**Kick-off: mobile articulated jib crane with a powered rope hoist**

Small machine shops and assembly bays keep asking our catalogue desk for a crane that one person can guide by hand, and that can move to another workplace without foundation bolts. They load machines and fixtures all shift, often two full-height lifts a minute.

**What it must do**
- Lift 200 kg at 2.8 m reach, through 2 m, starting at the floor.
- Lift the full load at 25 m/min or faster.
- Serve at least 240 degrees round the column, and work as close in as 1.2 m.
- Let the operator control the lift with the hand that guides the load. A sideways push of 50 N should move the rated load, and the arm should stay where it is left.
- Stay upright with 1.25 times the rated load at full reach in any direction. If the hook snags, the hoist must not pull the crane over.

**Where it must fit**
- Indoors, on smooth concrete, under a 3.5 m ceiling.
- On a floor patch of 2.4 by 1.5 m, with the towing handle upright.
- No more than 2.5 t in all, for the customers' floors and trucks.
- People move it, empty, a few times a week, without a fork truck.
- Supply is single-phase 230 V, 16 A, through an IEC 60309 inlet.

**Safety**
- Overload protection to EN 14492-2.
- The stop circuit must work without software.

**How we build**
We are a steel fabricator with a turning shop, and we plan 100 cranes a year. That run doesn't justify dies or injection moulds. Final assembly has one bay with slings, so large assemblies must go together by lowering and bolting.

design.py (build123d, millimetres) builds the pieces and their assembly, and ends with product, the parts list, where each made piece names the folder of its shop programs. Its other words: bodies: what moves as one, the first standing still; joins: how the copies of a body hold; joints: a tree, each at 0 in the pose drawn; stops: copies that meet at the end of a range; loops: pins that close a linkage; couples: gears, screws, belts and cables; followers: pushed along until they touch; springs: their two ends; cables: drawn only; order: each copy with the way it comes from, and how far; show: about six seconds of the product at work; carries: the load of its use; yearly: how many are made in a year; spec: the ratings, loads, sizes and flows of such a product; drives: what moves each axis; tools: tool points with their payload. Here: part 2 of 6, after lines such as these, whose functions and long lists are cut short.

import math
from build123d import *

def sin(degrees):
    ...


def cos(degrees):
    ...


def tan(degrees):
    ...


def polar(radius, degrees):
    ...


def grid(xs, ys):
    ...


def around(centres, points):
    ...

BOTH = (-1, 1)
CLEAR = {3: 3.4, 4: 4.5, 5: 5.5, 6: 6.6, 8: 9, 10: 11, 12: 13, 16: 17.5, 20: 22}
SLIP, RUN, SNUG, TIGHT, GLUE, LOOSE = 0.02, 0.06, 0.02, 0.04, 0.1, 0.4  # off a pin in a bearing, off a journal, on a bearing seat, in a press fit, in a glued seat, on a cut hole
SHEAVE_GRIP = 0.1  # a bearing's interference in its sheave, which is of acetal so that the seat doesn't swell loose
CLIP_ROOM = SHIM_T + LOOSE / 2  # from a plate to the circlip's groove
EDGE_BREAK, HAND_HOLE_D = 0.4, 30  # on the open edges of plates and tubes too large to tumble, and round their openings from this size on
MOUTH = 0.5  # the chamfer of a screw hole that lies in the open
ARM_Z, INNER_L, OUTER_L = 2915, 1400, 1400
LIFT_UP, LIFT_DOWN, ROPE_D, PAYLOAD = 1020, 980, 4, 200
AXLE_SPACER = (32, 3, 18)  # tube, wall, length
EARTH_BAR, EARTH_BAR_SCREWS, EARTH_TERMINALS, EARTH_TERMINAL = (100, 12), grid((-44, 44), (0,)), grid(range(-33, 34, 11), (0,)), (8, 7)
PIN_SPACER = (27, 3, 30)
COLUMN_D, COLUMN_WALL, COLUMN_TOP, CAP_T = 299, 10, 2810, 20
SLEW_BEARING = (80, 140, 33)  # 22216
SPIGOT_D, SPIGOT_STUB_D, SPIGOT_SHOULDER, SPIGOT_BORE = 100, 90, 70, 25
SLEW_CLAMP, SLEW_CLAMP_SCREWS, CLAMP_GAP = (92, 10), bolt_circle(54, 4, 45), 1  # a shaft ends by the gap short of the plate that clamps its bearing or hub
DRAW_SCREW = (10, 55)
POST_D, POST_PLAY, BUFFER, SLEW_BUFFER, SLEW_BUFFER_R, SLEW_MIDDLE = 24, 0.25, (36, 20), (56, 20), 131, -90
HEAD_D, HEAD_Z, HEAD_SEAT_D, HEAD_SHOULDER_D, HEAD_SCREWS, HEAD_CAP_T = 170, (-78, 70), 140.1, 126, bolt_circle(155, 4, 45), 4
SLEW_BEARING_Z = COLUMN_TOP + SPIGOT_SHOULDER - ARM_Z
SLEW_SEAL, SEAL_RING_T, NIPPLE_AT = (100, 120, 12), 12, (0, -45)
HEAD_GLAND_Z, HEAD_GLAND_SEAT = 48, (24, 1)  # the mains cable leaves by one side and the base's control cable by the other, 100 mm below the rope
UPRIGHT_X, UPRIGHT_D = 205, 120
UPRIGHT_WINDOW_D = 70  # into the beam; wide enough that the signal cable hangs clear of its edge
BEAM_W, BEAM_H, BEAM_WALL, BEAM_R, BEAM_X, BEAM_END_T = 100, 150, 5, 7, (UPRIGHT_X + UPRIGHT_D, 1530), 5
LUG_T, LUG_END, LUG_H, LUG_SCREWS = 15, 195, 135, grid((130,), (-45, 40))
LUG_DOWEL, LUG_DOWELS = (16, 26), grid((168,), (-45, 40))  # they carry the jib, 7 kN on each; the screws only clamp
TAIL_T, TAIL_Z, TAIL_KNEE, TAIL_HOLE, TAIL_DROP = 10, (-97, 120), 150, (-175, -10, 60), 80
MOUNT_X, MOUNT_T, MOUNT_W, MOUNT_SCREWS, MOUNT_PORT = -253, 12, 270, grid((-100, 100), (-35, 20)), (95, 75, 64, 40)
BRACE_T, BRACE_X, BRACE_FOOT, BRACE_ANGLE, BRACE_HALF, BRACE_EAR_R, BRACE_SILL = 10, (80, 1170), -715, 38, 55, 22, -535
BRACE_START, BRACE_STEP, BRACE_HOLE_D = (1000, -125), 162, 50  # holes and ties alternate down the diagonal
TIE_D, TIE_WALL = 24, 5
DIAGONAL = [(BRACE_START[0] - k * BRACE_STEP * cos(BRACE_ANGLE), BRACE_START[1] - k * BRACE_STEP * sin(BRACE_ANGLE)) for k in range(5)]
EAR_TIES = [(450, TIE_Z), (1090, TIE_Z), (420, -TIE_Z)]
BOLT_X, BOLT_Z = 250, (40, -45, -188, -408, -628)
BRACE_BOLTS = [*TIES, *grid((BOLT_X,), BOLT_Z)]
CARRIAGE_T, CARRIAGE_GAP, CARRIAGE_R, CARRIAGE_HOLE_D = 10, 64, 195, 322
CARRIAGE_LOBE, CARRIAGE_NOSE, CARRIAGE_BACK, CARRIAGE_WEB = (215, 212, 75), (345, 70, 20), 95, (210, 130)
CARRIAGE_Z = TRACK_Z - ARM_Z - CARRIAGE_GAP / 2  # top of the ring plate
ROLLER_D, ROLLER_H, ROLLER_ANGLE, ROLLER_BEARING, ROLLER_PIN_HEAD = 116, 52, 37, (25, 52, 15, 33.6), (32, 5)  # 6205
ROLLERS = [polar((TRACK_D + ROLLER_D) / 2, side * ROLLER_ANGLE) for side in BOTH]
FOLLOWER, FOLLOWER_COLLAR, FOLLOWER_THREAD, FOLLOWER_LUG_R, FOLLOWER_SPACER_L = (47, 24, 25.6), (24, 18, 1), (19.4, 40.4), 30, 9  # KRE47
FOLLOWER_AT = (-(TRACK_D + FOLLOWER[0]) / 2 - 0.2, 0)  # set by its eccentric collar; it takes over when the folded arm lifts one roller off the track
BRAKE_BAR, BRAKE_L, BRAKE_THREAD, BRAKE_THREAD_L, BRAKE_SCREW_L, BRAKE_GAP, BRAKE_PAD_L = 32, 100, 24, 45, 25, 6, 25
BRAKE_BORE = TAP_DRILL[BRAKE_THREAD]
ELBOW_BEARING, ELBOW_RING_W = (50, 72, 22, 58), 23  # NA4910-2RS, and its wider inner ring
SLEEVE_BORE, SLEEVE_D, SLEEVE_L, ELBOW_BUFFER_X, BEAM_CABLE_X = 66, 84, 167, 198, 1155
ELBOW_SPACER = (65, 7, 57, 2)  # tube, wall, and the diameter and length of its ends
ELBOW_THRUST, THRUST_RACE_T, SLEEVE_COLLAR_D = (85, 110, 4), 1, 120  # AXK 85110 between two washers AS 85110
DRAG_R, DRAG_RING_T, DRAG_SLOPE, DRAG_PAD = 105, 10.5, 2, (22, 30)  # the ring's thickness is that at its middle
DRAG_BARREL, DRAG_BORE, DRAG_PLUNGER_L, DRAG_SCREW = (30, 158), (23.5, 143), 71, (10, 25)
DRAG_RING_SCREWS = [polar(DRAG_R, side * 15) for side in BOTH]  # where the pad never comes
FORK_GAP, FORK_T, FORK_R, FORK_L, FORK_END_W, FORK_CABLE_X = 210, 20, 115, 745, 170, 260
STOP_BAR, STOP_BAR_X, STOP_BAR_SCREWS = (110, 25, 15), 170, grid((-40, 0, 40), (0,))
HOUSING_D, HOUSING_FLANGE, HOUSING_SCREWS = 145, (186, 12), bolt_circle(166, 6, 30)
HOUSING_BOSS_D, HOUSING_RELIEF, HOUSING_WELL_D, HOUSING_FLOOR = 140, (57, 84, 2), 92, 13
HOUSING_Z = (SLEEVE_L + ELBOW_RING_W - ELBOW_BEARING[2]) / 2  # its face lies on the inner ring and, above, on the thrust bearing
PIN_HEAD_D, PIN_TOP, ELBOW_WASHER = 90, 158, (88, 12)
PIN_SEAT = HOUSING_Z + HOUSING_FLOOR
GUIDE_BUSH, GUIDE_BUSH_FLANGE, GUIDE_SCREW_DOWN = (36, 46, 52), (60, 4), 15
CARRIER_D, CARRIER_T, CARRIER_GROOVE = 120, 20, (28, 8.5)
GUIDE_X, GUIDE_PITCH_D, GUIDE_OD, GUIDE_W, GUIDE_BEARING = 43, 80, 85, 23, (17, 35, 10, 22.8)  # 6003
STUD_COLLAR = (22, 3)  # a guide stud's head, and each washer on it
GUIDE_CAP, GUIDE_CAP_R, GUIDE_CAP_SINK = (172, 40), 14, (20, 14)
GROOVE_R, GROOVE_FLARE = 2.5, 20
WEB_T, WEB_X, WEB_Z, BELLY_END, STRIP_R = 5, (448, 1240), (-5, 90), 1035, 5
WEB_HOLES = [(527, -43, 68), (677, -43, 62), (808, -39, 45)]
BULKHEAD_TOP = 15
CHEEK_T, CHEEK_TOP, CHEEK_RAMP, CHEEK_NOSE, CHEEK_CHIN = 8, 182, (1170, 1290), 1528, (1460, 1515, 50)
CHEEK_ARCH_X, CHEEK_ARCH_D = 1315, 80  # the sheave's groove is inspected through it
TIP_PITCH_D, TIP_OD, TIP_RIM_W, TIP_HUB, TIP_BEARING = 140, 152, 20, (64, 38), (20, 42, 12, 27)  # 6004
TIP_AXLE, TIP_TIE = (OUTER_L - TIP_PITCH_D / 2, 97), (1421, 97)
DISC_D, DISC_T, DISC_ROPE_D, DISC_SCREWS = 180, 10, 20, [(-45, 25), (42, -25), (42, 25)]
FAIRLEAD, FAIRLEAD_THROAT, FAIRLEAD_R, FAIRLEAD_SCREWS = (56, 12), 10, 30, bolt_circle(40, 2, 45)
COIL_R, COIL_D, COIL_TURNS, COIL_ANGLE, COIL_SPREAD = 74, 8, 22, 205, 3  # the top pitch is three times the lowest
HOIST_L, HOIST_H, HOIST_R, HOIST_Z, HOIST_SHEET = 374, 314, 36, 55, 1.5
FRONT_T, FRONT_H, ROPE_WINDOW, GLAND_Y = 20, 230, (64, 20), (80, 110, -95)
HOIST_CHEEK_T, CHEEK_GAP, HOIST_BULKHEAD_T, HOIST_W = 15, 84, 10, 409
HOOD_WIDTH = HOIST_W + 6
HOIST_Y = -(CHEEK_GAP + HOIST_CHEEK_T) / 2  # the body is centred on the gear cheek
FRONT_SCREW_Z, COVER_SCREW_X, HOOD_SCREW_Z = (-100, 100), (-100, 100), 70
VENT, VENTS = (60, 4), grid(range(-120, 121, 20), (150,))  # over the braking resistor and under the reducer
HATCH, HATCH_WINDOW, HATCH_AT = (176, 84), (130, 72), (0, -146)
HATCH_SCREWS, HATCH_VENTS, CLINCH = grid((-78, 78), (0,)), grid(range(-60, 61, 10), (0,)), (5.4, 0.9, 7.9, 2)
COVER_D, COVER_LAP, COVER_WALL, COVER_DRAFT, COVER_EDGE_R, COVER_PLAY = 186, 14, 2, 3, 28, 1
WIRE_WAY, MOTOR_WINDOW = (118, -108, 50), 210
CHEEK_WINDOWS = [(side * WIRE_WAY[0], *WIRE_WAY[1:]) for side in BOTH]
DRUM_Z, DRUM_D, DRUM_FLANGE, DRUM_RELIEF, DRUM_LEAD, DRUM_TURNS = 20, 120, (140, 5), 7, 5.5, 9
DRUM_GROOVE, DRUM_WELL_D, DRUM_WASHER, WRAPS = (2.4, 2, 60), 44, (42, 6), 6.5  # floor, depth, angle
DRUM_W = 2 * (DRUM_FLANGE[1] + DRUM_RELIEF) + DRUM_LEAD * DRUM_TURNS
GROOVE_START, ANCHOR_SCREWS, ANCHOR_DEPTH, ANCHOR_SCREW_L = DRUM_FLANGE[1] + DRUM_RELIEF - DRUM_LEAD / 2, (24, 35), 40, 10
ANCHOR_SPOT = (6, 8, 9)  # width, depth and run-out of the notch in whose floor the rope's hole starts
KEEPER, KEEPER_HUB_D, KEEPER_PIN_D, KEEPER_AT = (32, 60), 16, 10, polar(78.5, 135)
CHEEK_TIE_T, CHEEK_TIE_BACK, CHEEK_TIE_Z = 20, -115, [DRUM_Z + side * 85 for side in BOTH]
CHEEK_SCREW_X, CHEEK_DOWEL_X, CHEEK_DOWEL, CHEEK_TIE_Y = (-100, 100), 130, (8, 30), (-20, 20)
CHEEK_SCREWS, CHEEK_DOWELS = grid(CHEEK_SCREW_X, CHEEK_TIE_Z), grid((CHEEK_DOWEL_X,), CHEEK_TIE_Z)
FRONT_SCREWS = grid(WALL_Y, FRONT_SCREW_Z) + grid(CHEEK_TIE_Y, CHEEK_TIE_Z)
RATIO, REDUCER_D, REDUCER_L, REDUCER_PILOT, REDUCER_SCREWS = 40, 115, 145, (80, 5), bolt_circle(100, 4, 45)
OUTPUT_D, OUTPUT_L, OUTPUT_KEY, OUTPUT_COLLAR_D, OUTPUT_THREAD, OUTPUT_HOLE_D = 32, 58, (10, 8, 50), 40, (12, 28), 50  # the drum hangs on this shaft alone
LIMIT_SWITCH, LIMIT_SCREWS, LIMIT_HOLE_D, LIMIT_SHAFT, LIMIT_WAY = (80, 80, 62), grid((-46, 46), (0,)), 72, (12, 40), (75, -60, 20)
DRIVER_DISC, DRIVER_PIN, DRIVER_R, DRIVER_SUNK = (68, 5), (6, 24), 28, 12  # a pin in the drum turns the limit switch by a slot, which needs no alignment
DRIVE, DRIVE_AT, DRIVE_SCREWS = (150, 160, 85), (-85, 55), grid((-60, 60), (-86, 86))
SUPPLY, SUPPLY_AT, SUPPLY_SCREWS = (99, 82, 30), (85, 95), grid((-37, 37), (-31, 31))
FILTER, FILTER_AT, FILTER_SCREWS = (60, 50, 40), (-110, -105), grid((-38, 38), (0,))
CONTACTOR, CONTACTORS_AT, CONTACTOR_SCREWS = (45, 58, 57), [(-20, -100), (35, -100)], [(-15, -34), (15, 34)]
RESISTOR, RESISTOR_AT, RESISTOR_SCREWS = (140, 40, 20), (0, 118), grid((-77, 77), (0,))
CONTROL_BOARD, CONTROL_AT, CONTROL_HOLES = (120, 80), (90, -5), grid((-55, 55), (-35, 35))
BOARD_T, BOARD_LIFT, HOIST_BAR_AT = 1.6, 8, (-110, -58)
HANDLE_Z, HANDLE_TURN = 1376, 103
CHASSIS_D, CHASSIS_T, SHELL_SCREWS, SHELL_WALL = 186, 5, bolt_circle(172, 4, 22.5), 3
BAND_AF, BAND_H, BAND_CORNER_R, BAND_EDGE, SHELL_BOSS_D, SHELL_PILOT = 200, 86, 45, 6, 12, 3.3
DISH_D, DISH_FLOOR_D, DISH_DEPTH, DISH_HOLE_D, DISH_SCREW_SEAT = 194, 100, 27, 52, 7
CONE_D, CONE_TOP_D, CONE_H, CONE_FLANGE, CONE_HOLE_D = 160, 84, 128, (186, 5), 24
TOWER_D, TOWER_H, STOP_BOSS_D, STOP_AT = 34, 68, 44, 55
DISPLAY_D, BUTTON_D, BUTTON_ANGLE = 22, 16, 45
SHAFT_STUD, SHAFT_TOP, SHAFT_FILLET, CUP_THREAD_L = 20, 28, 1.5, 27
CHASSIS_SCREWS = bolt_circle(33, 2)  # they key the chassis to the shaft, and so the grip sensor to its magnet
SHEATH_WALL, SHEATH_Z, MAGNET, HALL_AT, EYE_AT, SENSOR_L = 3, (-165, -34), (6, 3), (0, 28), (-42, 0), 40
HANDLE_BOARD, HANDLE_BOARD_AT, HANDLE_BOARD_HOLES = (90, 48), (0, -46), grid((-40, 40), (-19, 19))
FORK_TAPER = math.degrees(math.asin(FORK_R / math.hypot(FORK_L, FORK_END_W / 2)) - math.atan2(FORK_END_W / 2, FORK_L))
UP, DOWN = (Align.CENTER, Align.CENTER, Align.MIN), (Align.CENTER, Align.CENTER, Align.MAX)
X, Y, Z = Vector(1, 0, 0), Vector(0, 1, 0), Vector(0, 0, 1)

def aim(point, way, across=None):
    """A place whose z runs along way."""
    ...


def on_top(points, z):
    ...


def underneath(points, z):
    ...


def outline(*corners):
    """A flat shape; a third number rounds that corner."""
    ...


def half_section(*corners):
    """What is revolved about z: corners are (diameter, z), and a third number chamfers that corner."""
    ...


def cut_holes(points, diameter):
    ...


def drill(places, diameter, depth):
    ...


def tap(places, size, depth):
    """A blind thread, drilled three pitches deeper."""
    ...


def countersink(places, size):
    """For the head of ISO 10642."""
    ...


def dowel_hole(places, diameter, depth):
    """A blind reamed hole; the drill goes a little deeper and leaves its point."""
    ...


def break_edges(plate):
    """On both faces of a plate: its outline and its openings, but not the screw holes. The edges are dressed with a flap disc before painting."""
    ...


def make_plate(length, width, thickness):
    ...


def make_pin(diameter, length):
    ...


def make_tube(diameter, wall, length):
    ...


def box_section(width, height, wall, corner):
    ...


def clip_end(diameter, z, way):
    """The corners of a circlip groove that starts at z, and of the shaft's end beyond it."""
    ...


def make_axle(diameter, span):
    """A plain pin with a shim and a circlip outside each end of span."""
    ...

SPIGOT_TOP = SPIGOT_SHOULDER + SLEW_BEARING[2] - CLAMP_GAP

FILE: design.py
def make_spigot():
    seat = SLEW_BEARING[0] + SNUG
    with BuildPart() as spigot:
        revolve(half_section((SPIGOT_BORE, -CAP_T, 1), (SPIGOT_STUB_D, -CAP_T, 3), (SPIGOT_STUB_D, 0), (SPIGOT_D, 0), (SPIGOT_D, SPIGOT_SHOULDER, 2), (seat, SPIGOT_SHOULDER),
                             (seat, SPIGOT_TOP, 2), (SPIGOT_BORE, SPIGOT_TOP, 1)), Axis.Z)
        tap(on_top(SLEW_CLAMP_SCREWS, SPIGOT_TOP), DRAW_SCREW[0], DRAW_SCREW[1] - SLEW_CLAMP[1] + 2)
    return spigot.part


def make_slew_clamp():
    """Its screws are reached from above. They have 15 mm of thread where the slew bearing starts on its seat, draw it 29 mm down to the shoulder and keep it there."""
    diameter, thick = SLEW_CLAMP
    with BuildPart() as clamp:
        add(make_ring(SPIGOT_BORE, diameter, thick, 1))
        drill(on_top(SLEW_CLAMP_SCREWS, thick), CLEAR[DRAW_SCREW[0]], thick)
    return clamp.part


# ======== Head and inner link

HEAD_GLANDS = [aim((0, way * (HEAD_D / 2 - HEAD_GLAND_SEAT[1]), HEAD_GLAND_Z), Y * way) for way in BOTH]


def make_head_housing():
    (low, high), seat, shoulder = HEAD_Z, HEAD_SEAT_D, SLEW_BEARING_Z + SLEW_BEARING[2]
    with BuildPart() as housing:
        revolve(half_section((seat, low, 1), (HEAD_D, low, 1), (HEAD_D, high, 1), (HEAD_SHOULDER_D, high, 1), (HEAD_SHOULDER_D, shoulder), (seat, shoulder)), Axis.Z)
        tap(on_top(HEAD_SCREWS, high) + underneath(HEAD_SCREWS, low), 6, 15)
        drill([place * Pos(0, 0, HEAD_GLAND_SEAT[1]) for place in HEAD_GLANDS], *HEAD_GLAND_SEAT)
        drill(HEAD_GLANDS, 16, (HEAD_D - HEAD_SHOULDER_D) / 2)
    return housing.part


def make_seal_ring():
    """Holds the slew bearing's outer ring against its shoulder, and carries the lip seal."""
    pilot, top, seal = SLEW_BEARING[1] - 0.1, SLEW_BEARING_Z - HEAD_Z[0], SLEW_SEAL[2] - SEAL_RING_T
    with BuildPart() as ring:
        revolve(half_section((SLEW_SEAL[1], -SEAL_RING_T, 1), (HEAD_D, -SEAL_RING_T, 1), (HEAD_D, 0, 0.5), (pilot, 0), (pilot, top, 1), (HEAD_SHOULDER_D, top), (HEAD_SHOULDER_D, seal + 4),
                             (SPIGOT_D + 8, seal + 4), (SPIGOT_D + 8, seal), (SLEW_SEAL[1], seal)), Axis.Z)
        drill(on_top(HEAD_SCREWS, 0), CLEAR[6], SEAL_RING_T)
    return ring.part


def make_head_cap():
    with BuildPart() as cap:
        with BuildSketch():
            Circle(HEAD_D / 2 + 1)
            cut_holes(HEAD_SCREWS, CLEAR[6])
            cut_holes([NIPPLE_AT], 6)
        extrude(amount=HEAD_CAP_T)
    return cap.part


def on_housing(y):
    """How far from the slew axis the housing's outside lies, at y across the arm."""
    return math.sqrt((HEAD_D / 2) ** 2 - y**2)


def make_head_lug():
    with BuildPart() as lug:
        with BuildSketch():
            start = on_housing(BEAM_W / 2 - LUG_T)
            add(outline((start, -LUG_H / 2), (LUG_END, -LUG_H / 2, 8), (LUG_END, LUG_H / 2, 8), (start, LUG_H / 2)))
            cut_holes(LUG_SCREWS, 12)
            cut_holes(LUG_DOWELS, LUG_DOWEL[0])
        extrude(amount=LUG_T)
    return lug.part


def make_tail_plate():
    start, end, (low, high) = -on_housing(BEAM_W / 2), MOUNT_X + MOUNT_T, TAIL_Z
    with BuildPart() as tail:
        with BuildSketch():
            add(outline((start, LUG_H / 2), (-TAIL_KNEE, LUG_H / 2, 60), (end, high), (end, low), (-TAIL_DROP, low, 5), (-TAIL_DROP, -LUG_H / 2, 5), (start, -LUG_H / 2)))
            cut_holes([TAIL_HOLE[:2]], TAIL_HOLE[2])
        extrude(amount=TAIL_T)
    return tail.part


def make_hoist_mount():
    with BuildPart() as mount:
        with BuildSketch():
            with Locations((0, sum(TAIL_Z) / 2)):
                RectangleRounded(MOUNT_W + 10, TAIL_Z[1] - TAIL_Z[0], 20)
            with Locations(MOUNT_PORT[:2]):
                SlotOverall(*MOUNT_PORT[2:], mode=Mode.SUBTRACT)
            cut_holes([(GLAND_Y[2], MOUNT_PORT[1])], MOUNT_PORT[3])
            cut_holes(MOUNT_SCREWS, CLEAR[12])
        extrude(amount=MOUNT_T)
    return mount.part


def make_brace_plate():
    def diagonal(z, side):
        return BRACE_START[0] + (z - BRACE_START[1]) / tan(BRACE_ANGLE) + side * BRACE_HALF / sin(BRACE_ANGLE)
    (back, front), top, post = BRACE_X, BEAM_H / 2, BEAM_X[0]
    with BuildPart() as brace:
        with BuildSketch():
            add(outline((back, top, 8), (back, -top, 8), (UPRIGHT_X, -top, 20), (UPRIGHT_X, BRACE_FOOT, 8), (diagonal(BRACE_FOOT, 1), BRACE_FOOT, 20), (diagonal(-top, 1), -top), (front, -top, 5), (front, top, 8)))
            add(outline((post, -top, 20), (post, BRACE_SILL, 12), (diagonal(BRACE_SILL, -1), BRACE_SILL, 12), (diagonal(-top, -1), -top, 20)), mode=Mode.SUBTRACT)
            with Locations(*EAR_TIES):
                Circle(BRACE_EAR_R)
            cut_holes(DIAGONAL[::2], BRACE_HOLE_D)
            cut_holes(BRACE_BOLTS + LUG_SCREWS, CLEAR[12])
            cut_holes(LUG_DOWELS, LUG_DOWEL[0])
        extrude(amount=BRACE_T)
        break_edges(brace)
    return brace.part


def make_tie():
    return make_tube(TIE_D, TIE_WALL, BEAM_W)


UPRIGHT_Z = CARRIAGE_Z + CARRIAGE_GAP + CARRIAGE_T
UPRIGHT_GLAND, UPRIGHT_WAY = [aim((way * UPRIGHT_D / 2, 0, -UPRIGHT_Z), X * way) for way in BOTH]  # the signal cable's way into the beam, clear of the rope


def make_upright():
    """A tie lies round each bolt, so that the bolts can't crush the tube."""
    with BuildPart() as upright:
        extrude(box_section(UPRIGHT_D, BEAM_W, BEAM_WALL, BEAM_R), BEAM_H / 2 - UPRIGHT_Z)
        chamfer(upright.faces().sort_by(Axis.Z)[-1].outer_wire().edges(), EDGE_BREAK)
        drill([aim((BOLT_X - UPRIGHT_X - UPRIGHT_D / 2, BEAM_W / 2, z - UPRIGHT_Z), Y) for z in BOLT_Z], TIE_D + POST_PLAY, BEAM_W)
        drill([UPRIGHT_GLAND], 16, BEAM_WALL)
        drill([UPRIGHT_WAY], UPRIGHT_WINDOW_D, BEAM_WALL)
    return upright.part


def make_upright_cap():
    with BuildPart() as cap:
        with BuildSketch():
            RectangleRounded(UPRIGHT_D - 2, BEAM_W - 2, BEAM_R)
        extrude(amount=BEAM_END_T)
    return cap.part


def make_carriage_plate(ring):
    """The lower plate goes right round the column, the upper one only covers the rollers."""
    def corners(side):
        back = (0, side * CARRIAGE_R) if ring else (CARRIAGE_BACK, side * (CARRIAGE_R + 5), 30)
        return [back, *[(x, side * y, radius) for x, y, radius in (CARRIAGE_LOBE, CARRIAGE_NOSE)]]
    with BuildPart() as plate:
        with BuildSketch() as shape:
            add(outline(*corners(-1), *corners(1)[::-1]))
            if ring:
                Circle(CARRIAGE_R)
                with Locations(FOLLOWER_AT):
                    Circle(FOLLOWER_LUG_R)
                fillet(shape.vertices().sort_by_distance((*FOLLOWER_AT, 0))[:2], FOLLOWER_LUG_R)
                cut_holes([FOLLOWER_AT], FOLLOWER_COLLAR[0])
            cut_holes([(0, 0)], CARRIAGE_HOLE_D)
            cut_holes(ROLLERS, ROLLER_BEARING[0])
        extrude(amount=CARRIAGE_T)
        break_edges(plate)
    return plate.part


def make_carriage_ring():
    return make_carriage_plate(ring=True)


def make_carriage_top():
    return make_carriage_plate(ring=False)


def make_carriage_web():
    return make_plate(CARRIAGE_WEB[1], CARRIAGE_GAP, CARRIAGE_T)


def bearing_seats(bearing, width, grip):
    """The bore of a wheel with a ball bearing pressed flush into each face, from the top down."""
    seat, wide = bearing[1] - grip, bearing[2]
    return [(seat, width, 0.5), (seat, width - wide), (seat - 5, width - wide), (seat - 5, wide), (seat, wide), (seat, 0, 0.5)]


def make_roller():
    with BuildPart() as roller:
        revolve(half_section((ROLLER_D, 0, 1.5), (ROLLER_D, ROLLER_H, 1.5), *bearing_seats(ROLLER_BEARING, ROLLER_H, SNUG)), Axis.Z)
    return roller.part


def make_roller_pin():
    diameter, (head, high) = ROLLER_BEARING[0], ROLLER_PIN_HEAD
    with BuildPart() as pin:
        revolve(half_section(*clip_end(diameter, -CARRIAGE_GAP - 2 * CARRIAGE_T - CLIP_ROOM, -1)[::-1], (diameter - SLIP, 0), (head, 0), (head, high, 1), (0, high)), Axis.Z)
    return pin.part


ROLLER_PLAY = 2
ROLLER_SPACER_L = (CARRIAGE_GAP - ROLLER_H - ROLLER_PLAY) / 2


def make_roller_spacer():
    return make_tube(*AXLE_SPACER[:2], ROLLER_SPACER_L)


def make_roller_sleeve():
    """Between the inner rings of a roller's bearings."""
    return make_tube(*AXLE_SPACER[:2], ROLLER_H - 2 * ROLLER_BEARING[2])


def make_follower_spacer():
    return make_tube(*AXLE_SPACER[:2], FOLLOWER_SPACER_L)


def make_brake_barrel():
    with BuildPart() as barrel:
        Box(BRAKE_BAR, BRAKE_BAR, BRAKE_L, align=UP)
        Hole(BRAKE_BORE / 2)
        drill([Pos(0, 0, BRAKE_L)], BRAKE_THREAD, BRAKE_THREAD_L)
    return barrel.part


def make_brake_pad():
    with BuildPart() as pad:
        revolve(half_section((0, 0), (BRAKE_BORE - 0.2, 0, 0.5), (BRAKE_BORE - 0.2, BRAKE_PAD_L, 0.5), (0, BRAKE_PAD_L)), Axis.Z)
    return pad.part


BEAM_GLANDS = [Pos(UPRIGHT_X + UPRIGHT_D / 2, 0, UPRIGHT_Z) * UPRIGHT_GLAND, aim((BEAM_CABLE_X, 0, -BEAM_H / 2), -Z)]
ELBOW_POST_L = (BEAM_H + FORK_GAP) / 2 + FORK_T + 2


def make_beam():
    """The inner link, with the elbow axis at the origin."""
    with BuildPart() as beam:
        extrude(Plane.YZ.offset(BEAM_X[0] - INNER_L) * box_section(BEAM_W, BEAM_H, BEAM_WALL, BEAM_R), BEAM_X[1] - BEAM_X[0])
        chamfer(beam.faces().sort_by(Axis.X)[-1].outer_wire().edges(), EDGE_BREAK)
        Hole((SLEEVE_D + LOOSE) / 2)
        drill(on_top([(-ELBOW_BUFFER_X, 0)], BEAM_H / 2), POST_D + POST_PLAY, BEAM_H)
        drill(on_top([(-DRAG_R, 0)], BEAM_H / 2), DRAG_BARREL[0] + LOOSE, BEAM_H)
        drill([Pos(-INNER_L, 0, 0) * BEAM_GLANDS[1]], 16, BEAM_WALL)
    return beam.part


def make_elbow_post():
    """Goes through both walls of the beam, and down to the lower fork plate."""
    return make_pin(POST_D, ELBOW_POST_L)


def make_beam_end():
    with BuildPart() as end:
        with BuildSketch():
            RectangleRounded(BEAM_W - 2, BEAM_H - 2, BEAM_R)
            cut_holes([(0, 12 - BEAM_H / 2)], 5)  # vent and drain
        extrude(amount=BEAM_END_T)
    return end.part


# ======== Elbow

def make_ring(bore, diameter, length, edge=0.5):
    with BuildPart() as ring:
        revolve(half_section((bore, 0, edge), (diameter, 0, edge), (diameter, length, edge), (bore, length, edge)), Axis.Z)
    return ring.part


SLEEVE_SEAT_D, SLEEVE_SHOULDER = ELBOW_BEARING[1] - TIGHT, SLEEVE_L / 2 - ELBOW_BEARING[2]
THRUST_Z, THRUST_TROUGH = HOUSING_Z - ELBOW_THRUST[2] - 2 * THRUST_RACE_T, (ELBOW_THRUST[0] - LOOSE / 2, ELBOW_THRUST[1] + 1)


def make_flat_ring(bore, diameter, thickness):
    return make_tube(diameter, (diameter - bore) / 2, thickness)


def make_elbow_sleeve_blank():
    seat, shoulder, half, collar = SLEEVE_SEAT_D, SLEEVE_SHOULDER, SLEEVE_L / 2, SLEEVE_COLLAR_D
    with BuildPart() as blank:
        revolve(half_section((seat, -half, 1), (SLEEVE_D, -half, 1), (SLEEVE_D, BEAM_H / 2), (collar, BEAM_H / 2, 0.5), (collar, half, 0.5), (seat, half, 1),
                             (seat, shoulder), (SLEEVE_BORE, shoulder), (SLEEVE_BORE, -shoulder), (seat, -shoulder)), Axis.Z)
    return blank.part


def make_elbow_sleeve():
    """It has a needle bearing in each end. Its collar lies on the beam, and holds the thrust bearing in a trough of grease."""
    with BuildPart() as sleeve:
        add(make_elbow_sleeve_blank())
        add(Pos(0, 0, THRUST_Z) * make_flat_ring(*THRUST_TROUGH, HOUSING_Z - THRUST_Z), mode=Mode.SUBTRACT)
    return sleeve.part


def drag_face(x):
    """The drag ring's thickness, x along the outer link."""
    return DRAG_RING_T + x * tan(DRAG_SLOPE)


DRAG_RING_SEATS = [Pos(x, y, drag_face(x + CLEAR[6])) for x, y in DRAG_RING_SCREWS]


def make_drag_ring_blank():
    return make_flat_ring(HOUSING_FLANGE[0] + 1, 2 * FORK_R, math.ceil(drag_face(FORK_R)))


def make_drag_ring():
    """It lies on the lower fork plate. Its face slopes, so that the pad is pressed harder the further the arm folds."""
    with BuildPart() as ring:
        add(make_drag_ring_blank())
        split(bisect_by=Plane((0, 0, DRAG_RING_T), z_dir=(-sin(DRAG_SLOPE), 0, cos(DRAG_SLOPE))), keep=Keep.BOTTOM)
        drill(DRAG_RING_SEATS, CLEAR[6], 2 * DRAG_RING_T)
        countersink(DRAG_RING_SEATS, 6)
    return ring.part


def make_drag_barrel():
    """Goes through both walls of the beam. The pad has play in it, to lie flat on the ring."""
    (diameter, length), (bore, deep) = DRAG_BARREL, DRAG_BORE
    with BuildPart() as barrel:
        revolve(half_section((bore, 0, 0.5), (diameter, 0, 0.5), (diameter, length, 1), (DRAG_SCREW[0], length), (DRAG_SCREW[0], deep), (bore, deep)), Axis.Z)
    return barrel.part


def make_drag_plunger():
    return make_pin(DRAG_PAD[0], DRAG_PLUNGER_L)


def make_elbow_spacer():
    """Holds the inner rings apart, and through them the fork. It is shut in between the outer rings."""
    (diameter, wall, neck, long), half = ELBOW_SPACER, HOUSING_Z - ELBOW_RING_W
    end = [(diameter - 2 * wall, half, 0.5), (neck, half), (neck, half - long), (diameter, half - long, 0.5)]
    with BuildPart() as spacer:
        revolve(half_section(*end, *[(d, -z, *edge) for d, z, *edge in end[::-1]]), Axis.Z)
    return spacer.part


HOUSING_BACK = FORK_GAP / 2 - HOUSING_Z  # where the fork plate lies on it
HOUSING_NECK = HOUSING_BACK - HOUSING_FLANGE[1]


def make_elbow_housing_blank():
    flange, pilot, bore, top = HOUSING_FLANGE[0], HOUSING_D - LOOSE / 2, ELBOW_BEARING[0], HOUSING_BACK + FORK_T
    with BuildPart() as blank:
        revolve(half_section((bore, 0, 1), (HOUSING_BOSS_D, 0, 3), (HOUSING_BOSS_D, HOUSING_NECK), (flange, HOUSING_NECK, 0.5), (flange, HOUSING_BACK, 0.5), (pilot, HOUSING_BACK), (pilot, top, 1),
                             (HOUSING_WELL_D, top, 1), (HOUSING_WELL_D, HOUSING_FLOOR), (bore, HOUSING_FLOOR, 1)), Axis.Z)
    return blank.part


def make_elbow_housing():
    """The pin's seat in a fork plate. Its face is bare, and relieved over the sleeve's end."""
    inner, outer, depth = HOUSING_RELIEF
    with BuildPart() as housing:
        add(make_elbow_housing_blank())
        add(make_tube(outer, (outer - inner) / 2, depth), mode=Mode.SUBTRACT)
        drill(on_top(HOUSING_SCREWS, HOUSING_BACK), CLEAR[8], HOUSING_FLANGE[1])
    return housing.part


def make_elbow_washer():
    diameter, thick = ELBOW_WASHER
    return make_tube(diameter, (diameter - CLEAR[16]) / 2, thick)


PIN_WELL_Z = PIN_TOP - GUIDE_BUSH[2] - 2
GUIDE_SCREW_SEAT = PIN_HEAD_D / 2 - 0.6


def make_elbow_pin():
    """It slides through the housings, the inner rings and the spacer; its end screw clamps them all into one stiff post."""
    diameter, head, end = ELBOW_BEARING[0] - 2 * SLIP, PIN_HEAD_D, CLAMP_GAP - PIN_SEAT
    with BuildPart() as pin:
        revolve(half_section((0, end), (diameter, end, 2), (diameter, PIN_SEAT), (head, PIN_SEAT, 0.5), (head, PIN_TOP, 1), (GUIDE_BUSH[1], PIN_TOP, 1), (GUIDE_BUSH[1], PIN_WELL_Z), (0, PIN_WELL_Z)), Axis.Z)
        tap(underneath([(0, 0)], end), 16, 32)
        drill([aim((head / 2, 0, PIN_TOP - GUIDE_SCREW_DOWN), X)], 14, head / 2 - GUIDE_SCREW_SEAT)
        drill([aim((head / 2, 0, PIN_TOP - GUIDE_SCREW_DOWN), X)], 8, head / 2)
    return pin.part


def make_guide_bush():
    (bore, diameter, length), (flange, thick) = GUIDE_BUSH, GUIDE_BUSH_FLANGE
    with BuildPart() as bush:
        revolve(half_section((bore, -length, 0.5), (diameter + TIGHT, -length, 1), (diameter + TIGHT, 0), (flange, 0), (flange, thick, 0.5), (bore, thick, 1)), Axis.Z)
        drill([aim((diameter, 0, -GUIDE_SCREW_DOWN), X)], CLEAR[8], diameter)
    return bush.part


GUIDES = grid((0,), (-GUIDE_X, GUIDE_X))


def make_guide_carrier():
    """Swivels in the elbow pin, so that the rope sets its sheaves on the bisector of the two links."""
    journal, (groove, wide) = GUIDE_BUSH[0] - RUN, CARRIER_GROOVE
    middle, end = -GUIDE_BUSH_FLANGE[1] - GUIDE_SCREW_DOWN, -GUIDE_BUSH_FLANGE[1] - GUIDE_BUSH[2] + 2
    with BuildPart() as carrier:
        revolve(half_section((0, end), (journal, end, 1), (journal, middle - wide / 2), (groove, middle - wide / 2), (groove, middle + wide / 2), (journal, middle + wide / 2), (journal, 0),
                             (CARRIER_D, 0, 2), (CARRIER_D, CARRIER_T, 1), (0, CARRIER_T)), Axis.Z)
        with Locations(*underneath(GUIDES, 0)):
            CounterSinkHole(GUIDE_BEARING[0] / 2, GUIDE_BEARING[0] / 2 + MOUTH, CARRIER_T, 90)
    return carrier.part


def make_guide_stud():
    """Pressed in from below, right through the carrier; its head keeps the rope from working it out."""
    diameter, (collar, thick) = GUIDE_BEARING[0], STUD_COLLAR
    top = CARRIER_T + 2 * thick + GUIDE_W - 0.3  # the cap bears on the washer
    with BuildPart() as stud:
        revolve(half_section((0, -thick), (collar, -thick, 0.5), (collar, 0), (diameter + TIGHT, 0), (diameter + TIGHT, CARRIER_T), (diameter - SLIP, CARRIER_T + 2),
                             (diameter - SLIP, top, 0.5), (0, top)), Axis.Z)
        tap([Pos(0, 0, top)], 8, 17)
    return stud.part


def make_guide_washer():
    return make_tube(STUD_COLLAR[0], (STUD_COLLAR[0] - GUIDE_BEARING[0] - LOOSE) / 2, STUD_COLLAR[1])


def rope_groove(pitch_d, rim_d, z):
    """The section of a sheave's groove: a round floor under the rope, with flared flanks."""
    centre, rim = (pitch_d - ROPE_D) / 2 + GROOVE_R, rim_d / 2 + 1
    start, half = centre - GROOVE_R * sin(GROOVE_FLARE), GROOVE_R * cos(GROOVE_FLARE)
    mouth = half + (rim - start) * tan(GROOVE_FLARE)
    with BuildSketch() as groove:
        with BuildLine():
            Polyline((start, z - half), (rim, z - mouth), (rim, z + mouth), (start, z + half))
            ThreePointArc((start, z + half), (centre - GROOVE_R, z), (start, z - half))
        make_face()
    return Plane.XZ * groove.sketch


def make_guide_sheave():
    with BuildPart() as sheave:
        revolve(half_section((GUIDE_OD, 0, 1), (GUIDE_OD, GUIDE_W, 1), *bearing_seats(GUIDE_BEARING, GUIDE_W, SHEAVE_GRIP)), Axis.Z)
        revolve(rope_groove(GUIDE_PITCH_D, GUIDE_OD, GUIDE_W / 2), Axis.Z, mode=Mode.SUBTRACT)
    return sheave.part


def make_guide_cap():
    diameter, high = GUIDE_CAP
    with BuildPart() as cap:
        Cylinder(diameter / 2, high, align=UP)
        fillet(cap.edges().sort_by(Axis.Z)[-1], GUIDE_CAP_R)
        fillet(cap.edges().sort_by(Axis.Z)[0], GUIDE_CAP_R / 2)
        drill(on_top(GUIDES, high), CLEAR[8], high)
        drill(on_top(GUIDES, high), *GUIDE_CAP_SINK)
    return cap.part


# ======== Outer link

STOP_BARS = [Rot(0, 0, -side * FORK_TAPER) * Pos(STOP_BAR_X, side * (FORK_R - STOP_BAR[1] / 2)) for side in BOTH]


def make_stop_bar():
    """One lies along each edge of the lower fork plate, and widens the face that meets the buffer."""
    with BuildPart() as bar:
        Box(*STOP_BAR, align=UP)
        drill(on_top(STOP_BAR_SCREWS, STOP_BAR[2]), CLEAR[8], STOP_BAR[2])
    return bar.part


def make_fork_plate():
    """The two get their housings first, and are welded on over an arbor, 0.5 mm wide, so that the fork slides onto the beam; the pin's screw draws it shut."""
    touch = polar(FORK_R, 90 - FORK_TAPER)
    with BuildPart() as plate:
        with BuildSketch():
            Circle(FORK_R)
            add(outline((touch[0], -touch[1]), (FORK_L, -FORK_END_W / 2, 20), (FORK_L, FORK_END_W / 2, 20), touch))
            cut_holes([(0, 0)], HOUSING_D)
            cut_holes(HOUSING_SCREWS, 8)
            cut_holes([(FORK_CABLE_X, 0)], 16)
            cut_holes(DRAG_RING_SCREWS, 6)
            cut_holes([(-DRAG_R, 0)], CLEAR[6])  # with the arm straight, a key reaches the drag screw through it
        extrude(amount=FORK_T)
        break_edges(plate)
        tap([bar * place for bar in STOP_BARS for place in on_top(STOP_BAR_SCREWS, FORK_T)], 8, 12)
        chamfer([wire.edge() for wire in plate.faces().sort_by(Axis.Z)[-1].inner_wires() if wire.length < math.pi * HAND_HOLE_D], MOUTH)
    return plate.part


BELLY_START, STRIP_W = FORK_L - 10, BEAM_W - 2 * WEB_T
BELLY_ANGLE = math.degrees(math.atan2(FORK_GAP / 2 + WEB_Z[0], BELLY_END - BELLY_START))


def make_web():
    (back, front), (low, high), half = WEB_X, WEB_Z, FORK_GAP / 2
    with BuildPart() as web:
        with BuildSketch():
            add(outline((back, -half), (BELLY_START, -half), (BELLY_END, low, STRIP_R), (front, low), (front, high), (FORK_L + 25, high, 10), (FORK_L + 5, half), (back, half)))
            for x, z, diameter in WEB_HOLES:
                cut_holes([(x, z)], diameter)
        extrude(amount=WEB_T)
        break_edges(web)
    return web.part


SPINE_X = (FORK_L - 15, WEB_X[1])
BELLY_SLOPE, BELLY_FLAT = (BELLY_END - BELLY_START) / cos(BELLY_ANGLE) - 5, CHEEK_CHIN[0] - BELLY_END
COIL_AT, BELLY_WIDE_L = polar(COIL_R, COIL_ANGLE), CHEEK_CHIN[0] - WEB_X[1] - LOOSE

BELLY_HOLES = [((0, 0), DISC_ROPE_D), (COIL_AT, 18)]


def make_spine_strip():
    return make_plate(SPINE_X[1] - SPINE_X[0], STRIP_W, WEB_T)


def make_belly_strip():
    """Closes the link from below and runs on under the tip sheave; the origin is at its bend."""
    foot, mitre = Vector(*polar(-BELLY_SLOPE, BELLY_ANGLE)), WEB_T * tan(BELLY_ANGLE / 2)
    inner = foot + Vector(*polar(WEB_T, 90 + BELLY_ANGLE))
    rope = OUTER_L - BELLY_END
    with BuildPart() as strip:
        extrude(Plane.XZ * outline((foot.X, foot.Y), (0, 0, STRIP_R), (BELLY_FLAT, 0), (BELLY_FLAT, WEB_T), (-mitre, WEB_T, STRIP_R + WEB_T), (inner.X, inner.Y)), STRIP_W / 2, both=True)
        with Locations((BELLY_FLAT, 0, 0)):  # beyond the webs it reaches the cheeks
            Box(BELLY_WIDE_L, BEAM_W, WEB_T, align=(Align.MAX, Align.CENTER, Align.MIN))
        chamfer([side for face in strip.faces().filter_by(Plane.XY) for side in face.edges().sort_by(Axis.X)[1:]], EDGE_BREAK)
        for (x, y), diameter in [*BELLY_HOLES, *[(point, 5) for point in DISC_SCREWS]]:
            drill([Pos(rope + x, y, WEB_T)], diameter, WEB_T)
    return strip.part


def make_link_bulkhead():
    return make_plate(STRIP_W, FORK_GAP / 2 + BULKHEAD_TOP, WEB_T)


def make_tip_cheek():
    low, high = WEB_Z
    with BuildPart() as cheek:
        with BuildSketch():
            add(outline((BELLY_END, low, 3), (CHEEK_CHIN[0], low, 30), (*CHEEK_CHIN[1:], 20), (CHEEK_NOSE, CHEEK_TOP, 15), (CHEEK_RAMP[1], CHEEK_TOP, 50), (CHEEK_RAMP[0], high, 60), (BELLY_END, high, 3)))
            cut_holes([TIP_AXLE], TIP_BEARING[0] + LOOSE)
            cut_holes([TIP_TIE], CLEAR[12])
            cut_holes([(CHEEK_ARCH_X, low)], CHEEK_ARCH_D)
        extrude(amount=CHEEK_T)
        break_edges(cheek)
    return cheek.part


def make_tip_pin():
    return make_axle(TIP_BEARING[0], BEAM_W + 2 * CHEEK_T)


def make_tip_sheave():
    hub, wide = TIP_HUB
    low, high = (wide - TIP_RIM_W) / 2, (wide + TIP_RIM_W) / 2
    with BuildPart() as sheave:
        revolve(half_section((hub, 0, 1), (hub, low), (TIP_OD, low, 1), (TIP_OD, high, 1), (hub, high), (hub, wide, 1), *bearing_seats(TIP_BEARING, wide, SHEAVE_GRIP)), Axis.Z)
        revolve(rope_groove(TIP_PITCH_D, TIP_OD, wide / 2), Axis.Z, mode=Mode.SUBTRACT)
    return sheave.part


def make_tip_sleeve():
    return make_tube(*PIN_SPACER[:2], TIP_HUB[1] - 2 * TIP_BEARING[2])


def make_coil_disc():
    with BuildPart() as disc:
        with BuildSketch():
            Circle(DISC_D / 2 + 3)
            for points, diameter in (([(0, 0)], DISC_ROPE_D), (DISC_SCREWS, CLEAR[5]), ([COIL_AT], 16), (FAIRLEAD_SCREWS, 5)):
                cut_holes(points, diameter)
        extrude(amount=DISC_T)
    return disc.part


def make_fairlead():
    """A hardened bell mouth: it takes the rope's side pull when the arm is led by the handle, up to 40 degrees off plumb."""
    (flange, thick), pilot, throat, neck = FAIRLEAD, DISC_ROPE_D - 1, FAIRLEAD_THROAT / 2, DISC_T - 2
    mouth = throat + FAIRLEAD_R - math.sqrt(FAIRLEAD_R**2 - (neck + thick) ** 2)
    with BuildPart() as fairlead:
        revolve(half_section((FAIRLEAD_THROAT, -thick), (flange, -thick, 1), (flange, 0, 0.5), (pilot, 0), (pilot, DISC_T, 0.5), (FAIRLEAD_THROAT, DISC_T, 1)), Axis.Z)
        fillet(fairlead.edges().filter_by(GeomType.CIRCLE).filter_by_position(Axis.Z, 0, 0).sort_by(SortBy.RADIUS)[0], 0.5)
        with BuildSketch(Plane.XZ):
            with BuildLine():
                TangentArc((throat, neck), (mouth, -thick), tangent=(0, -1))
                Polyline((mouth, -thick), (0, -thick), (0, neck), (throat, neck))
            make_face()
        revolve(axis=Axis.Z, mode=Mode.SUBTRACT)
        drill(on_top(FAIRLEAD_SCREWS, 0), CLEAR[5], thick)
        countersink(underneath(FAIRLEAD_SCREWS, -thick), 5)
    return fairlead.part


# ======== Hoist

def make_hoist_front():
    """x runs across the arm, y up."""
    with BuildPart() as front:
        with BuildSketch():
            with Locations((HOIST_Y, 0)):
                Rectangle(HOOD_WIDTH, FRONT_H)
            with Locations((0, DRUM_Z + DRUM_D / 2 + 4)):
                SlotOverall(*ROPE_WINDOW, mode=Mode.SUBTRACT)
            cut_holes([(y, z - HOIST_Z) for y, z in MOUNT_SCREWS], 12)
            cut_holes(grid(GLAND_Y, (MOUNT_PORT[1] - HOIST_Z,)), 16)
            cut_holes(FRONT_SCREWS, CLEAR[6])
        extrude(amount=FRONT_T)
        break_edges(front)
        countersink(on_top(FRONT_SCREWS, FRONT_T), 6)
    return front.part


WALL_FRONT, WALL_BACK, WALL_TOP = HOIST_L / 2 - FRONT_T, HOIST_SHEET - HOIST_L / 2, HOIST_H / 2 - HOIST_SHEET


def make_hoist_wall(thickness, windows):
    """The blank of the hoist's four cross walls: they screw to the front plate and carry the hoods."""
    with BuildPart() as wall:
        with BuildSketch():
            RectangleRounded(-2 * WALL_BACK, 2 * WALL_TOP, HOIST_R - HOIST_SHEET + 1)
            with Locations((WALL_FRONT, 0)):
                Rectangle(HOIST_L, HOIST_H, align=(Align.MIN, Align.CENTER), mode=Mode.SUBTRACT)
            for x, y, diameter in windows:
                cut_holes([(x, y)], diameter)
        extrude(amount=thickness)
        tap([aim((WALL_FRONT, y, thickness / 2), X) for y in FRONT_SCREW_Z], 6, 18)
    return wall.part


def about_drum(points):
    return [(x, y + DRUM_Z) for x, y in points]


def make_cheek(drum_hole):
    thick = HOIST_CHEEK_T
    with BuildPart() as cheek:
        add(make_hoist_wall(thick, [*CHEEK_WINDOWS, (0, DRUM_Z, drum_hole)]))
        drill(on_top(CHEEK_SCREWS, thick), CLEAR[8], thick)
        drill(on_top(CHEEK_DOWELS, thick), CHEEK_DOWEL[0], thick)
    return cheek.part


def tie_edges(xs):
    return [aim((x, way * CHEEK_GAP / 2, CHEEK_TIE_T / 2), Y * way) for x in xs for way in BOTH]


def make_cheek_tie():
    """One over the drum and one under it make a box of the two cheeks and the front plate. The rope pulls within the box's width, and so only presses it on that plate."""
    with BuildPart() as tie:
        with Locations((CHEEK_TIE_BACK, 0, 0)):
            Box(WALL_FRONT - CHEEK_TIE_BACK, CHEEK_GAP, CHEEK_TIE_T, align=(Align.MIN, Align.CENTER, Align.MIN))
        tap(tie_edges(CHEEK_SCREW_X), 8, 23)
        dowel_hole(tie_edges([CHEEK_DOWEL_X]), CHEEK_DOWEL[0], CHEEK_DOWEL[1] - HOIST_CHEEK_T)
        tap([aim((WALL_FRONT, y, CHEEK_TIE_T / 2), X) for y in CHEEK_TIE_Y], 6, 18)
    return tie.part


def make_gear_cheek():
    """Its top face takes the reducer."""
    thick = HOIST_CHEEK_T
    with BuildPart() as cheek:
        add(make_cheek(OUTPUT_HOLE_D))
        drill([Pos(0, DRUM_Z, thick)], REDUCER_PILOT[0], REDUCER_PILOT[1] + 0.5)
        drill(on_top(about_drum(REDUCER_SCREWS), thick), CLEAR[10], thick)
        countersink(underneath(about_drum(REDUCER_SCREWS), 0), 10)
        drill(on_top(about_drum([KEEPER_AT]), thick), CLEAR[6], thick)
        tap([aim((WALL_BACK, side * HOOD_SCREW_Z, thick / 2), -X) for side in BOTH], 5, 13)
    return cheek.part


def make_bearing_cheek():
    """It carries the keeper and the limit switch, and is the braking resistor's heat sink."""
    with BuildPart() as cheek:
        add(make_cheek(LIMIT_HOLE_D))
        drill(on_top(about_drum([KEEPER_AT]), HOIST_CHEEK_T), CLEAR[6], HOIST_CHEEK_T)
        drill(on_top(around([RESISTOR_AT], RESISTOR_SCREWS) + about_drum(LIMIT_SCREWS), HOIST_CHEEK_T), 4, HOIST_CHEEK_T)
    return cheek.part


def make_bulkhead(windows):
    with BuildPart() as bulkhead:
        add(make_hoist_wall(HOIST_BULKHEAD_T, windows))
        tap([aim((x, side * WALL_TOP, HOIST_BULKHEAD_T / 2), Y * side) for x in COVER_SCREW_X for side in BOTH], 5, 14)
    return bulkhead.part


def make_motor_bulkhead():
    return make_bulkhead([(0, DRUM_Z, MOTOR_WINDOW), WIRE_WAY])


PANEL_M4 = around([DRIVE_AT], DRIVE_SCREWS) + around([FILTER_AT], FILTER_SCREWS) + around(CONTACTORS_AT, CONTACTOR_SCREWS) + around([HOIST_BAR_AT], EARTH_BAR_SCREWS)


def make_electrics_bulkhead():
    """Its underside carries the electrics, and takes their heat to the vented bay behind it. It is bare under the earth bar."""
    thick = HOIST_BULKHEAD_T
    with BuildPart() as bulkhead:
        add(make_bulkhead([WIRE_WAY, LIMIT_WAY]))
        drill(on_top(PANEL_M4, thick), 4, thick)
        drill(on_top(around([CONTROL_AT], CONTROL_HOLES), thick), 3, thick)
        drill(on_top(around([SUPPLY_AT], SUPPLY_SCREWS), thick), CLEAR[3], thick)
    return bulkhead.part


HOOD_ENDS = (FRONT_H / 2 + LOOSE, LOOSE / 2)  # its front and back edges, above the hoist's middle
HOOD_HOLES = grid(COVER_SCREW_X, [side * (HOIST_W - HOIST_BULKHEAD_T) / 2 for side in BOTH])


def make_hoist_hood():
    """One lies over the hoist and one under it."""
    def edge(inset):
        x, z, radius = HOIST_L / 2 - inset, HOIST_H / 2 - inset, HOIST_R - inset
        return [(x, HOOD_ENDS[0]), (x, z, radius), (-x, z, radius), (-x, HOOD_ENDS[1])]
    with BuildPart() as hood:
        extrude(Plane.XZ * outline(*edge(0), *edge(HOIST_SHEET)[::-1]), HOOD_WIDTH / 2, both=True)
        rims = hood.faces().sort_by(SortBy.AREA)[:4]
        chamfer([side for rim in rims for side in rim.edges() if side.length > 2 * HOIST_SHEET], EDGE_BREAK)
        with BuildSketch(Plane.XY.offset(WALL_TOP)):
            with Locations(*VENTS):
                SlotOverall(*VENT, rotation=90)
            with Locations(HATCH_AT):
                RectangleRounded(*HATCH_WINDOW, 6)
                with Locations(*HATCH_SCREWS):
                    Circle(CLINCH[0] / 2)
        extrude(amount=HOIST_SHEET, mode=Mode.SUBTRACT)
        roof = hood.faces().filter_by(Plane.XY).sort_by(Axis.Z)[-2:]
        chamfer([side for face in roof for wire in face.inner_wires() if wire.length > math.pi * HAND_HOLE_D for side in wire.edges()], EDGE_BREAK)
        drill(on_top(HOOD_HOLES, HOIST_H / 2), CLEAR[5], HOIST_SHEET)
        drill([aim((-HOIST_L / 2, 0, HOOD_SCREW_Z), -X)], CLEAR[5], HOIST_SHEET)
    return hood.part


def make_hoist_hatch():
    """The lower one faces the limit switch's lid, so that its cams are set with the hoist reeved and running; the upper one lies over the motor's flange."""
    with BuildPart() as hatch:
        with BuildSketch():
            RectangleRounded(*HATCH, 6)
            with Locations(*HATCH_VENTS):
                SlotOverall(*VENT, rotation=90, mode=Mode.SUBTRACT)
            cut_holes(HATCH_SCREWS, CLEAR[4])
        extrude(amount=HOIST_SHEET)
    return hatch.part


def cover_form(wall):
    """The inside of a cover (wall 0), or its outside."""
    grow = COVER_PLAY + wall
    with BuildPart() as form:
        with BuildSketch():
            RectangleRounded(HOIST_L + 2 * grow, HOIST_H + 2 * grow, HOIST_R + grow)
        extrude(amount=COVER_D - COVER_WALL + wall, taper=COVER_DRAFT)
        fillet(form.edges().group_by(Axis.Z)[-1], COVER_EDGE_R - COVER_WALL + wall)
    return form.part


COVER_SCREW_IN = COVER_LAP - HOIST_BULKHEAD_T / 2
COVER_SEAT = HOIST_H / 2 + COVER_PLAY + COVER_WALL - (COVER_SCREW_IN - 5) * tan(COVER_DRAFT)


def make_hoist_cover():
    with BuildPart() as cover:
        add(cover_form(COVER_WALL))
        add(cover_form(0), mode=Mode.SUBTRACT)
        drill([aim((x, side * (COVER_SEAT + 1), COVER_SCREW_IN), Y * side) for x in COVER_SCREW_X for side in BOTH], CLEAR[5], 6)
    return cover.part


DRUM_ROOT_D, DRUM_GAP = DRUM_D - 2 * DRUM_GROOVE[1], (CHEEK_GAP - DRUM_W) / 2
DRUM_HUB_L, DRUM_RELIEF_D, DRIVER_AT, DRIVER_DRILL = OUTPUT_L + CLAMP_GAP, DRUM_ROOT_D - 0.4, (0, DRIVER_R), DRIVER_PIN[0] - 0.25
KEYWAY_TO = OUTPUT_D / 2 + 3.3  # DIN 6885
DRUM_LAND, DRUM_CHAMFER = DRUM_FLANGE[1] + DRUM_RELIEF, (DRUM_D - DRUM_RELIEF_D) / 2  # the grooved part is chamfered to below the groove's floor, so that its ridge runs out blunt
ANCHOR = aim((-DRUM_D / 2, 0, GROOVE_START), (-1, -1, 0), (-1, 1, 0))  # the rope's end lies along a chord, so that its screws are reached from outside
ANCHOR_PLACES = [ANCHOR * aim((ROPE_D / 2 + ANCHOR_SCREW_L, 0, -depth), X) for depth in ANCHOR_SCREWS]
ANCHOR_HOLE, ANCHOR_TAP, ANCHOR_LEAD = (ROPE_D + 0.5, ANCHOR_DEPTH + 2), ANCHOR_SCREW_L + ROPE_D + 1, 8


def make_drum_blank():
    (flange, thick), relief, land, crest = DRUM_FLANGE, DRUM_RELIEF_D, DRUM_LAND, DRUM_LAND + DRUM_CHAMFER
    with BuildPart() as blank:
        revolve(half_section((OUTPUT_D, 0, 0.5), (flange, 0, 1), (flange, thick), (relief, thick), (relief, land), (DRUM_D, crest), (DRUM_D, DRUM_W - crest), (relief, DRUM_W - land),
                             (relief, DRUM_W - thick), (flange, DRUM_W - thick), (flange, DRUM_W, 1), (DRUM_WELL_D, DRUM_W, 0.5), (DRUM_WELL_D, DRUM_HUB_L), (OUTPUT_D, DRUM_HUB_L)), Axis.Z)
    return blank.part


def make_drum():
    (floor, depth, angle), (hole, deep), (spot, sunk, run_out) = DRUM_GROOVE, ANCHOR_HOLE, ANCHOR_SPOT
    mouth = floor / 2 + (depth + 0.3) * tan(angle / 2)
    with BuildPart(mode=Mode.PRIVATE) as turn:
        sweep(half_section((DRUM_ROOT_D, -floor / 2), (DRUM_D + 0.6, -mouth), (DRUM_D + 0.6, mouth), (DRUM_ROOT_D, floor / 2)), Helix(DRUM_LEAD, DRUM_LEAD, DRUM_D / 2), is_frenet=True)
    with BuildPart() as drum:
        add(make_drum_blank())
        for k in range(DRUM_TURNS + 1):
            add(Pos(0, 0, GROOVE_START + k * DRUM_LEAD) * Rot(0, 0, 180) * turn.part, mode=Mode.SUBTRACT)
        Box(KEYWAY_TO, OUTPUT_KEY[0], DRUM_HUB_L, align=(Align.MIN, Align.CENTER, Align.MIN), mode=Mode.SUBTRACT)
        with BuildSketch(Plane(ANCHOR).offset(-sunk)):
            SlotCenterPoint((run_out / 2, 0), (0, 0), spot)
        extrude(amount=sunk + ANCHOR_LEAD, mode=Mode.SUBTRACT)
        drill([ANCHOR], hole, deep)
        with Locations(ANCHOR * aim((0, 0, -deep), -Z)):  # the drill's point
            Cone(hole / 2, 0, 0.3 * hole, align=UP, mode=Mode.SUBTRACT)
        tap([place * Pos(0, 0, ANCHOR_LEAD) for place in ANCHOR_PLACES], 6, ANCHOR_LEAD + ANCHOR_TAP)
        dowel_hole(on_top([DRIVER_AT], DRUM_W), DRIVER_PIN[0], DRIVER_SUNK)
    return drum.part


def make_drum_washer():
    diameter, thick = DRUM_WASHER
    return make_tube(diameter, (diameter - CLEAR[12]) / 2, thick)


def make_keeper_roller():
    """Keeps a slack rope in the drum's groove."""
    diameter, bore, half, end = KEEPER[0], KEEPER_PIN_D + 0.2, KEEPER[1] / 2, (CHEEK_GAP - LOOSE) / 2
    with BuildPart() as roller:
        revolve(half_section((bore, -end), (KEEPER_HUB_D, -end, 0.5), (KEEPER_HUB_D, -half), (diameter, -half, 1), (diameter, half, 1), (KEEPER_HUB_D, half), (KEEPER_HUB_D, end, 0.5), (bore, end)), Axis.Z)
    return roller.part


def make_keeper_pin():
    with BuildPart() as pin:
        revolve(half_section((0, 0), (KEEPER_PIN_D, 0, 0.5), (KEEPER_PIN_D, CHEEK_GAP, 0.5), (0, CHEEK_GAP)), Axis.Z)
        tap([Pos(0, 0, CHEEK_GAP), aim((0, 0, 0), -Z)], 6, 13)
    return pin.part


def make_board(size, holes):
    with BuildPart() as board:
        with BuildSketch():
            Rectangle(*size)
            cut_holes(holes, 3.2)
        extrude(amount=BOARD_T)
    return board.part


def make_control_board():
    return make_board(CONTROL_BOARD, CONTROL_HOLES)


# ======== Handle

def make_handle_board():
    return make_board(HANDLE_BOARD, HANDLE_BOARD_HOLES)


def make_chassis():
    with BuildPart() as chassis:
        with BuildSketch():
            Circle(CHASSIS_D / 2)
            for points, diameter in (([(0, 0)], SHAFT_STUD + 0.5), ([HALL_AT, EYE_AT], 12), (SHELL_SCREWS + CHASSIS_SCREWS, CLEAR[4]), (around([HANDLE_BOARD_AT], HANDLE_BOARD_HOLES), 3)):
                cut_holes(points, diameter)
        extrude(amount=CHASSIS_T)
        countersink(on_top(CHASSIS_SCREWS, CHASSIS_T), 4)
    return chassis.part


def octagon(across, radius):
    with BuildSketch() as shape:
        RegularPolygon(across / 2, 8, major_radius=False, rotation=22.5)
        fillet(shape.vertices(), radius)
    return shape.sketch


def make_band():
    with BuildPart() as band:
        extrude(octagon(BAND_AF, BAND_CORNER_R), BAND_H)
        chamfer(band.edges().group_by(Axis.Z)[0] + band.edges().group_by(Axis.Z)[-1], BAND_EDGE)
        with BuildPart(mode=Mode.SUBTRACT) as room:
            extrude(octagon(BAND_AF - 2 * SHELL_WALL, BAND_CORNER_R - SHELL_WALL), BAND_H)
            chamfer(room.edges().group_by(Axis.Z)[0] + room.edges().group_by(Axis.Z)[-1], 2 * BAND_EDGE + 2)
            extrude(octagon(BAND_AF - 2 * SHELL_WALL - 4 * BAND_EDGE, BAND_CORNER_R - SHELL_WALL - 2 * BAND_EDGE), BAND_H)
        with BuildSketch():
            with PolarLocations(math.hypot(*SHELL_SCREWS[0]) + 3, 4, 22.5):
                SlotOverall(SHELL_BOSS_D + 6, SHELL_BOSS_D)
        extrude(amount=BAND_H)
        with BuildSketch(Plane.XY.offset(BAND_EDGE)):  # a web from each boss to the wall
            with PolarLocations(BAND_AF / 2 - 4, 4, 22.5):
                Rectangle(14, SHELL_BOSS_D)
        extrude(amount=BAND_H - 2 * BAND_EDGE)
        drill(on_top(SHELL_SCREWS, BAND_H) + underneath(SHELL_SCREWS, 0), SHELL_PILOT, 18)
        drill([aim((BAND_AF / 2, 0, BAND_H / 2), X)], DISPLAY_D + 0.5, SHELL_WALL + 1)
        drill([Rot(0, 0, side * BUTTON_ANGLE) * aim((BAND_AF / 2, 0, BAND_H / 2), X) for side in BOTH], BUTTON_D + 0.5, SHELL_WALL + 1)
    return band.part


def make_dish():
    low, wall, rim = -DISH_DEPTH, SHELL_WALL, CHASSIS_D + 1
    with BuildPart() as dish:
        revolve(half_section((DISH_HOLE_D, low), (DISH_FLOOR_D, low), (DISH_D, -4), (DISH_D, CHASSIS_T), (rim, CHASSIS_T), (rim, -2), (DISH_FLOOR_D - 1, low + wall), (DISH_HOLE_D, low + wall)), Axis.Z)
        with Locations(*on_top(SHELL_SCREWS, 0)):
            Cylinder(SHELL_BOSS_D / 2 + 1, DISH_SCREW_SEAT, align=DOWN)
        drill(on_top(SHELL_SCREWS, 0), CLEAR[4], DISH_DEPTH)
        drill(on_top(SHELL_SCREWS, -DISH_SCREW_SEAT), 9, DISH_DEPTH)
        drill(on_top([EYE_AT], 0), 14, DISH_DEPTH)
    return dish.part


CONE_SLOPE = math.degrees(math.atan((CONE_D - CONE_TOP_D) / 2 / CONE_H))
STOP_SEAT = aim((CONE_D / 2 - STOP_AT * tan(CONE_SLOPE), 0, STOP_AT), (cos(CONE_SLOPE), 0, sin(CONE_SLOPE))) * Pos(0, 0, 3)
TOWER_AT = polar(COIL_R, -HANDLE_TURN)


def make_cone():
    (flange, thick), wall = CONE_FLANGE, SHELL_WALL
    with BuildPart() as cone:
        revolve(half_section((0, 0), (flange, 0), (flange, thick, 1), (CONE_D - 2 * thick * tan(CONE_SLOPE), thick), (CONE_TOP_D, CONE_H, 6), (0, CONE_H)), Axis.Z)
        with Locations(TOWER_AT):
            Cylinder(TOWER_D / 2, TOWER_H, align=UP)
        with Locations(STOP_SEAT):
            Cylinder(STOP_BOSS_D / 2, 12, align=DOWN)
        revolve(half_section((0, 0), (CONE_D - 2 * wall, 0), (CONE_TOP_D - 2 * wall + 2, CONE_H - wall, 5), (0, CONE_H - wall)), Axis.Z, mode=Mode.SUBTRACT)
        drill(on_top([TOWER_AT], TOWER_H - wall), TOWER_D - 2 * wall, TOWER_H)
        with Locations(Pos(*TOWER_AT) * Rot(0, 0, -HANDLE_TURN)):  # the lead's way into the tower
            Box(TOWER_D - wall, BUTTON_D, TOWER_H - 3 * wall, align=(Align.MAX, Align.CENTER, Align.MIN), mode=Mode.SUBTRACT)
        drill([STOP_SEAT * Pos(0, 0, -wall)], STOP_BOSS_D - 2 * wall - 4, 20)
        drill([STOP_SEAT, Pos(*TOWER_AT, TOWER_H)], BUTTON_D + 0.5, wall)
        drill([Pos(0, 0, CONE_H)], CONE_HOLE_D, wall)
        drill(on_top(SHELL_SCREWS, thick), CLEAR[4], thick)
    return cone.part
